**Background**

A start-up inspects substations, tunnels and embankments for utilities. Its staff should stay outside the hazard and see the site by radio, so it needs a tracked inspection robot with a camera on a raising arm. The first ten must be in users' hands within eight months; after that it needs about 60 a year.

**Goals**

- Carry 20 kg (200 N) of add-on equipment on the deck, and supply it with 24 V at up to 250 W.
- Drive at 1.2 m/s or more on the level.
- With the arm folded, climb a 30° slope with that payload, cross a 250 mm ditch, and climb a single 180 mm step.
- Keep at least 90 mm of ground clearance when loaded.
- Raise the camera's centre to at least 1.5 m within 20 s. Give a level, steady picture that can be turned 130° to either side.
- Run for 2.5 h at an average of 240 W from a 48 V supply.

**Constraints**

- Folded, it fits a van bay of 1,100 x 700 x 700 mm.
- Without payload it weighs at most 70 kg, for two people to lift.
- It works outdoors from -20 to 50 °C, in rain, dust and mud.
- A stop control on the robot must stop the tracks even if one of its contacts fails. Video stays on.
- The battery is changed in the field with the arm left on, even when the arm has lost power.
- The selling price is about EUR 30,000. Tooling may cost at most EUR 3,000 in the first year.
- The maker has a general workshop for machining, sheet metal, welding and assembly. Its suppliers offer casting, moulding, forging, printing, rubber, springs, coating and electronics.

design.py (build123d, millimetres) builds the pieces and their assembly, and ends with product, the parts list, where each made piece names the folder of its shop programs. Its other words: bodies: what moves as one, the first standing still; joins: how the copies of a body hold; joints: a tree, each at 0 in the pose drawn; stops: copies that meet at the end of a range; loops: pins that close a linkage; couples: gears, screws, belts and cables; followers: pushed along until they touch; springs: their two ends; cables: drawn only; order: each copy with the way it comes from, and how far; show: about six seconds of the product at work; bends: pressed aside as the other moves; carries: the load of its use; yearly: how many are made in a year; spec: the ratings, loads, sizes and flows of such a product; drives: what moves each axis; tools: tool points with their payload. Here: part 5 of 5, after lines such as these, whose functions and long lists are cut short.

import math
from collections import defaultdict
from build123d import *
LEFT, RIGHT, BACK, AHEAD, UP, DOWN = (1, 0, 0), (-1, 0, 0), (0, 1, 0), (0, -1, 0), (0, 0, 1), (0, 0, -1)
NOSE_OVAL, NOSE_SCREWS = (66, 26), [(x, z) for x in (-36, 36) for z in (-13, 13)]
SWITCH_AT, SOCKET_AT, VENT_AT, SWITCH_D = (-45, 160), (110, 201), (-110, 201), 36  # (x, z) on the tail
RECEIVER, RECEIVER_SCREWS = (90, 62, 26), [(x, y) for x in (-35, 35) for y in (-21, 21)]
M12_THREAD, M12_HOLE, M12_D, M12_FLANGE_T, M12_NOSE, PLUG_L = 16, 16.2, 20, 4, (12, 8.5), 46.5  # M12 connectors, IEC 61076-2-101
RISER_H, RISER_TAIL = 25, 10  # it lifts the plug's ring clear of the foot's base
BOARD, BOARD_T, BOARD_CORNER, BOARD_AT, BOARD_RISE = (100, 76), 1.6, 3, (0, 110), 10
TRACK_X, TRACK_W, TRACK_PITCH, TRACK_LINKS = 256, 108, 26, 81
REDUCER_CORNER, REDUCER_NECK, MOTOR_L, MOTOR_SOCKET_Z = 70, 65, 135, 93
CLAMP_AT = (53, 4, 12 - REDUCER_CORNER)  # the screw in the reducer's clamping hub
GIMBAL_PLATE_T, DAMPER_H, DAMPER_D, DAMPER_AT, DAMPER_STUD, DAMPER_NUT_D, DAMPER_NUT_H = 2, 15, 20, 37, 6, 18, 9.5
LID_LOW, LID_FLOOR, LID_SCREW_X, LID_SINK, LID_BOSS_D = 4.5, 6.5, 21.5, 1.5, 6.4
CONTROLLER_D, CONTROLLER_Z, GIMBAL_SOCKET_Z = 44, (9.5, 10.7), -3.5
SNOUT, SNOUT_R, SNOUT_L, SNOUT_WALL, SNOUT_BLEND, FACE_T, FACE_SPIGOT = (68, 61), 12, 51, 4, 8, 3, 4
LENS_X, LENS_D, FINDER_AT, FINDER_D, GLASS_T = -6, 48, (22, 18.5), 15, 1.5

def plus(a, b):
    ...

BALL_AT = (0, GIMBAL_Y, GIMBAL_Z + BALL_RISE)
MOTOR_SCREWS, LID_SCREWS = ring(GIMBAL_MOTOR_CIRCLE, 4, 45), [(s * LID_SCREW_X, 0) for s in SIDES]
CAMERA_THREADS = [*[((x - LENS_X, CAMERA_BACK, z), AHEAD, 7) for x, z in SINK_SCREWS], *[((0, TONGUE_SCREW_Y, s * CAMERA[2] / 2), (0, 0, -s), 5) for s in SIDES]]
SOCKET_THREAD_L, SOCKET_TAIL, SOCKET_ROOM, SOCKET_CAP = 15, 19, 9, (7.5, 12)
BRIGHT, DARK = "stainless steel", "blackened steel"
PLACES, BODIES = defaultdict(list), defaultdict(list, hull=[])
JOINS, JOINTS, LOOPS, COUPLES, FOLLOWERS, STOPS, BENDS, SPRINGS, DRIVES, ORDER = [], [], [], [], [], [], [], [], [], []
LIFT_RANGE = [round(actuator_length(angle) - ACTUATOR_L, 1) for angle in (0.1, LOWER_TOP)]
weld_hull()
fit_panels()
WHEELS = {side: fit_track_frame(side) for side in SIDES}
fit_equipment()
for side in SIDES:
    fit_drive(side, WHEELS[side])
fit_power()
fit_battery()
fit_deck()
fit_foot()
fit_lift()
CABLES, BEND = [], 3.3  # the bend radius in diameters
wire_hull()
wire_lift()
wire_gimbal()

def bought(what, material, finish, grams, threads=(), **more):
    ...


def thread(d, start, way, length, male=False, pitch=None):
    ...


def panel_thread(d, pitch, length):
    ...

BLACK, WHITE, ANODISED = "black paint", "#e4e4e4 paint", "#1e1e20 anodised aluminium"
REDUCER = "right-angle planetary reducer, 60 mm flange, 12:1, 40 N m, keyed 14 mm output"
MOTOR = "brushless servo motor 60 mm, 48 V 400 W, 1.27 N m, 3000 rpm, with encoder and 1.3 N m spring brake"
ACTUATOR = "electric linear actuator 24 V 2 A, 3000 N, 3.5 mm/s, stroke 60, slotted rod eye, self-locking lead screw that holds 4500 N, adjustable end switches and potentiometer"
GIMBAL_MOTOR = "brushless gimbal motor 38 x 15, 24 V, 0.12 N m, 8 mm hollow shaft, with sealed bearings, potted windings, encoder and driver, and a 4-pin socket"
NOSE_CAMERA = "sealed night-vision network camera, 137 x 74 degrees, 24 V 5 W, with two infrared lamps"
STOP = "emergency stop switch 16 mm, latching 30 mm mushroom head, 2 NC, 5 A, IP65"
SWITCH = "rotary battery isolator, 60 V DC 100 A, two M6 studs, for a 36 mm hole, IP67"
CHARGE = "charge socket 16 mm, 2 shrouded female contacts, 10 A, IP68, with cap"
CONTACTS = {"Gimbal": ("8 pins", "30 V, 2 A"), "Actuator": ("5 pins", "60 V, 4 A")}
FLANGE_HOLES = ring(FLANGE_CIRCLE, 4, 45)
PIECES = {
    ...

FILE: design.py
    **{f"{name} socket": bought(f"circular connector M12 A, {pins}, panel, front mount, {rating}", "brass, nickel plated", "nickel", 21,
                                [*panel_thread(M12_THREAD, 1.5, SOCKET_THREAD_L), thread(M12_NOSE[0], (0, 0, M12_FLANGE_T), DOWN, SOCKET_ROOM, pitch=1)])
       for name, (pins, rating) in CONTACTS.items()},
    **{f"{name} plug": bought(f"circular cable plug M12 A, {pins}, straight, {rating}, shielded", "zinc and pa66", "nickel", 36, panel_thread(M12_NOSE[0], 1, M12_NOSE[1]))
       for name, (pins, rating) in CONTACTS.items()},
    "Socket riser": bought("thread extension M16 x 1.5, 25 long, with sealing ring", "brass, nickel plated", "nickel", 40,
                           [*panel_thread(M12_THREAD, 1.5, RISER_TAIL), thread(M12_THREAD, (0, 0, RISER_H), DOWN, SOCKET_THREAD_L + 2, pitch=1.5)]),
    "Connector nut": bought("lock nut M16 x 1.5, 19 across flats", "brass, nickel plated", "nickel", 2.8, [thread(M12_THREAD, (0, 0, 0), UP, 3, pitch=1.5)]),
    "Pin liner": bought("split rubber grommet for a 9 mm bore, 10 long, for two 1.5 mm leads", "rubber", "black rubber", 0.3),
    "Wheel circlip": bought("bore circlip DIN 472 32 x 1.2, groove 33.7 x 1.3", "stainless spring steel", BRIGHT, 2.3, flexible=True),
    "Housing circlip": bought("bore circlip DIN 472 42 x 1.75, groove 44.5 x 1.85", "spring steel", "blackened spring steel", 5.4, flexible=True),
    "Sleeve key": bought("parallel key DIN6885 A 5 x 5 x 20, steel C45", "steel C45", "bright steel", 3.7),
    "Hub key": bought("parallel key DIN6885 A 5 x 5 x 22, steel C45", "steel C45", "bright steel", 4.1),
    "Arm bush": bought("flanged plain bush 12 x 14 x 9, flange 20, plastic", "filled pa6 with solid lubricant", "dark grey plastic", 0.8),
    "Shaft seal": bought("rotary shaft seal 20 x 35 x 7, type AS, nbr", "rubber", "black rubber", 10),
    "Board standoff": bought("hexagon board pillar M3 x 10, stud and tapped hole, brass", "brass", "brass", 2.2, [*panel_thread(3, 0.5, 6), thread(3, (0, 0, BOARD_RISE), DOWN, 6)]),
    "Track": bought(f"corded rubber track belt {TRACK_W} wide, {TRACK_PITCH} mm pitch, {TRACK_LINKS} links", "rubber", "black rubber", 2700),
    "Reducer case": bought(REDUCER, "aluminium and steel", "aluminium", 1250, [thread(5, (*p, 0), DOWN, 10) for p in FLANGE_HOLES]
                           + [thread(5, (REDUCER_NECK, u, v - REDUCER_CORNER), RIGHT, 10) for u, v in FLANGE_HOLES]),
    "Reducer output": bought(REDUCER, "steel", "bright steel", 190),
    "Reducer input": bought(REDUCER, "steel", "bright steel", 200, [thread(4, plus(CLAMP_AT, (0, -4.75, 0)), AHEAD, 12)]),
    "Drive motor": bought(MOTOR, "aluminium and steel", BLACK, 1300),
    "Drive motor rotor": bought(MOTOR, "steel", "bright steel", 400),
    "Actuator": bought(ACTUATOR, "aluminium", "#3c3c3e paint", 1050),
    "Actuator rod": bought(ACTUATOR, "aluminium", ANODISED, 160),
    "Gimbal motor": bought(GIMBAL_MOTOR, "aluminium and steel", BLACK, 36, [thread(2.5, (*p, 0), UP, 5) for p in MOTOR_SCREWS]),

    "Gimbal motor rotor": bought(GIMBAL_MOTOR, "aluminium and steel", BLACK, 22, [thread(2.5, (*p, 0), UP, 4.2) for p in MOTOR_SCREWS]),
    "Gimbal controller": bought("three-axis gimbal controller module 24 V 3 W, coated, with 8-pin M12 socket and five lead sockets, four with a 1 A fuse", "FR4", "green", 30,
                                [thread(M12_THREAD, (0, 0, GIMBAL_SOCKET_Z), UP, LID_FLOOR - GIMBAL_SOCKET_Z - 1, True, 1.5), thread(M12_NOSE[0], (0, 0, GIMBAL_SOCKET_Z), UP, SOCKET_ROOM, pitch=1)]),
    "Damper": bought("gimbal vibration mount 20 x 15 M4, stud and tapped hole", "rubber bonded to steel", "black rubber", 9, [*panel_thread(4, 0.7, DAMPER_STUD), thread(4, (0, 0, DAMPER_H), DOWN, 5)]),
    "Zoom camera": bought("10x zoom network camera block with gyroscope, 24 V 5 W, case to 75 C", "aluminium and glass", "black plastic", 150, [thread(2.5, *t) for t in CAMERA_THREADS]),
    "Finder camera": bought("wide-angle camera module 5 V 0.5 W", "aluminium and glass", "black plastic", 5),
    "Lens window": bought("coated glass window 48 x 1.5", "glass", "#202024 glass", 7),
    "Finder window": bought("coated glass window 15 x 1.5", "glass", "#202024 glass", 0.7),
    "Nose camera": bought(NOSE_CAMERA, "aluminium", BLACK, 110, [thread(3, (*p, 0), DOWN, 6) for p in NOSE_SCREWS]),
    "Nose lens": bought(NOSE_CAMERA, "glass", "#77777a glass", 4),
    "Nose lamp": bought(NOSE_CAMERA, "glass", "#4a4a4c glass", 2),
    "Battery": bought("lithium-ion battery pack 48 V 15 Ah, 40 A, with protection board, thermistor and isolated CAN port", "cells in a case", "#24408c plastic", 4400),
    "Servo driver": bought("servo driver 48 V, 12 A rated, 24 A peak, CAN, with encoder input, brake output on a supply pin of its own, and two safe-torque-off inputs", "aluminium", BLACK, 300),
    "Contactor": bought("DC contactor 60 V 50 A, 24 V 3 W coil, with mirror contact and a precharge relay that the coil input works", "PA6-GF30", "black plastic", 150),
    "Fuse holder": bought("bolt-down fuse holder with 40 A 58 V fuse", "PA6-GF30", "black plastic", 60),
    "Charge fuse": bought("bolt-down fuse holder with 7.5 A 58 V fuse and blocking diode", "PA6-GF30", "black plastic", 60),
    "Brake chopper": bought("brake chopper 57 V with its resistor, 100 W on a plate, 1 kW peak, with thermal switch", "aluminium", "aluminium", 240),
    "Brake relay": bought("relay for circuit boards, 24 V 0.4 W coil, one normally open contact 8 A", "PA6-GF30", "black plastic", 12),
    "Computer": bought("fanless computer 24 V 15 W with Ethernet switch, CAN, inertial sensor and remote-control receiver", "aluminium", BLACK, 480),
    "Converter": bought("DC converter 48 V to 24 V, 20 A, fused, with a second output limited to 13 A", "aluminium", "aluminium", 320),
    "Mesh radio": bought("mesh radio 24 V 10 W, two antenna ports", "aluminium", "grey paint", 260),
    "Satellite receiver": bought("satellite receiver with antenna, 5 V 1 W", "ASA", "black plastic", 110, [thread(4, (*p, 0), UP, 8) for p in RECEIVER_SCREWS]),
    "Mast antenna": bought("glass-fibre antenna 1.4 GHz on a gooseneck, 50 ohm bulkhead", "glass fibre", "black plastic", 90, panel_thread(10, 0.75, 13)),
    "Whip antenna": bought("capped whip antenna 2.4 GHz, 50 ohm bulkhead", "steel and plastic", "black plastic", 18, panel_thread(6, 0.75, 10)),
    "Stop collar": bought(STOP, "pa6", "black plastic", 5, panel_thread(16, 1, 9.5)),
    "Stop contacts": bought(STOP, "pa6", "grey plastic", 5, [thread(16, (0, 0, -7.5), DOWN, 2, pitch=1)]),
    "Stop nut": bought(STOP, "pa6", "grey plastic", 1.5, [thread(16, (0, 0, 0), UP, 4, pitch=1)]),
    "Main switch collar": bought(SWITCH, "PA6-GF30", "black plastic", 110, panel_thread(SWITCH_D, 1.5, 16)),
    "Main switch nut": bought(SWITCH, "PA6-GF30", "grey plastic", 4, [thread(SWITCH_D, (0, 0, 0), UP, 6, pitch=1.5)]),
    "Stop button": bought(STOP, "pa6", "red plastic", 6),
    "Main switch knob": bought(SWITCH, "pa6", "black plastic", 6),
    "Charge socket": bought(CHARGE, "zinc", "nickel", 18, panel_thread(16, 1, 14)),
    "Socket nut": bought(CHARGE, "brass", "nickel", 2, [thread(16, (0, 0, 0), UP, 3, pitch=1)]),
    "Module socket": bought("circular connector M12 L, 4 pins, panel, front mount, 63 V, 16 A, with cap", "brass, nickel plated", "nickel", 26, panel_thread(M12_THREAD, 1.5, SOCKET_THREAD_L)),
    "Vent": bought("membrane vent plug M12 x 1.5", "PA6", "black plastic", 3, panel_thread(12, 1.5, 10)),
}

product = {
    "name": "Tracked inspection robot with camera arm",
    "yearly": 60,
    "pieces": PIECES,
    "bodies": dict(BODIES),
    "joins": JOINS,
    "joints": JOINTS,
    "loops": LOOPS,
    "couples": COUPLES,
    "followers": FOLLOWERS,
    "stops": STOPS,
    "springs": SPRINGS,
    "bends": BENDS,
    "drives": DRIVES,
    # 48 V, 40 A: battery, fuse, isolator, contactor, both servo drivers (12 A rated each) and the brake chopper, which takes what a full or cold pack refuses;
    #   each driver has a lead for its motor and brake, and one for its encoder. The charge socket reaches the main fuse through a 7.5 A fuse and a diode.
    # 24 V, 20 A: the converter, fed from behind the isolator, so that video stays on after a stop. It feeds the control board, and through it the
    #   computer, the radio, the drivers' logic, the gimbal and the actuator (H-bridge, 2 A; its potentiometer shares the lead). The board has a slow 7 A fuse in a holder.
    # 24 V, 13 A: top modules, from the converter's second output through two cores of 1.5 mm2 to the socket in the tail.
    # 24 V, 3 A: the gimbal (1.6 A rated, 2.5 A peak), behind a fast fuse of its own on the board, on two contacts of 2 A and two cores of 0.25 mm2 a pole.
    #   Its controller has a 1 A electronic fuse for each four-core lead: one to each motor, and one to the camera, whose second lead is its network.
    # Stop, in two channels: contact A feeds the contactor's coil with its precharge relay, the brake relay's coil, and one torque-off input of each driver;
    #   contact B feeds the other torque-off inputs, the actuator's bridge and, through the brake relay's contact, the brakes. Either one stops both tracks
    #   and sets their brakes. The board reads both, the contactor's mirror contact and the brakes' supply behind the relay.
    # Signals: CAN from the board to the computer and the left driver, from its link to the right one's bus socket, and on to the pack, for its temperature;
    #   Ethernet from the computer to radio, nose camera (with its supply) and gimbal, which takes its orders through the camera;
    #   coaxial leads to the four antennas; USB, 5 V, to the satellite receiver. No two plugs of the board that could do harm when swapped are alike.
    "cables": CABLES,
    "order": ORDER,  # welding, reaming in line and coating come before a weldment takes its other parts
    "tools": [{"on": "Camera face-1", "at": plus(BALL_AT, (LENS_X, -SNOUT_L - FACE_T, 0)), "payload_kg": 0}],  # the lift carries only its own camera
    "carries": [{"on": ["Deck-1"], "newtons": 200}],
    "show": [{"move": {"lift": LIFT_RANGE[0], "left sprocket": 360, "right sprocket": 360}, "seconds": 1.5}, {"move": {"lift": LIFT_RANGE[1]}, "seconds": 2},
             {"move": {"pan": 90, "tilt": -25}, "seconds": 1}, {"move": {"pan": -90, "tilt": 45, "roll": 20}, "seconds": 1.5}],
    "spec": {"size": [620, 970, 890], "grams": 55000,
             "volts": 48, "watts": 240, "run_hours": 2.5, "use": "vehicle, outdoor", "celsius": [-20, 50]},
}
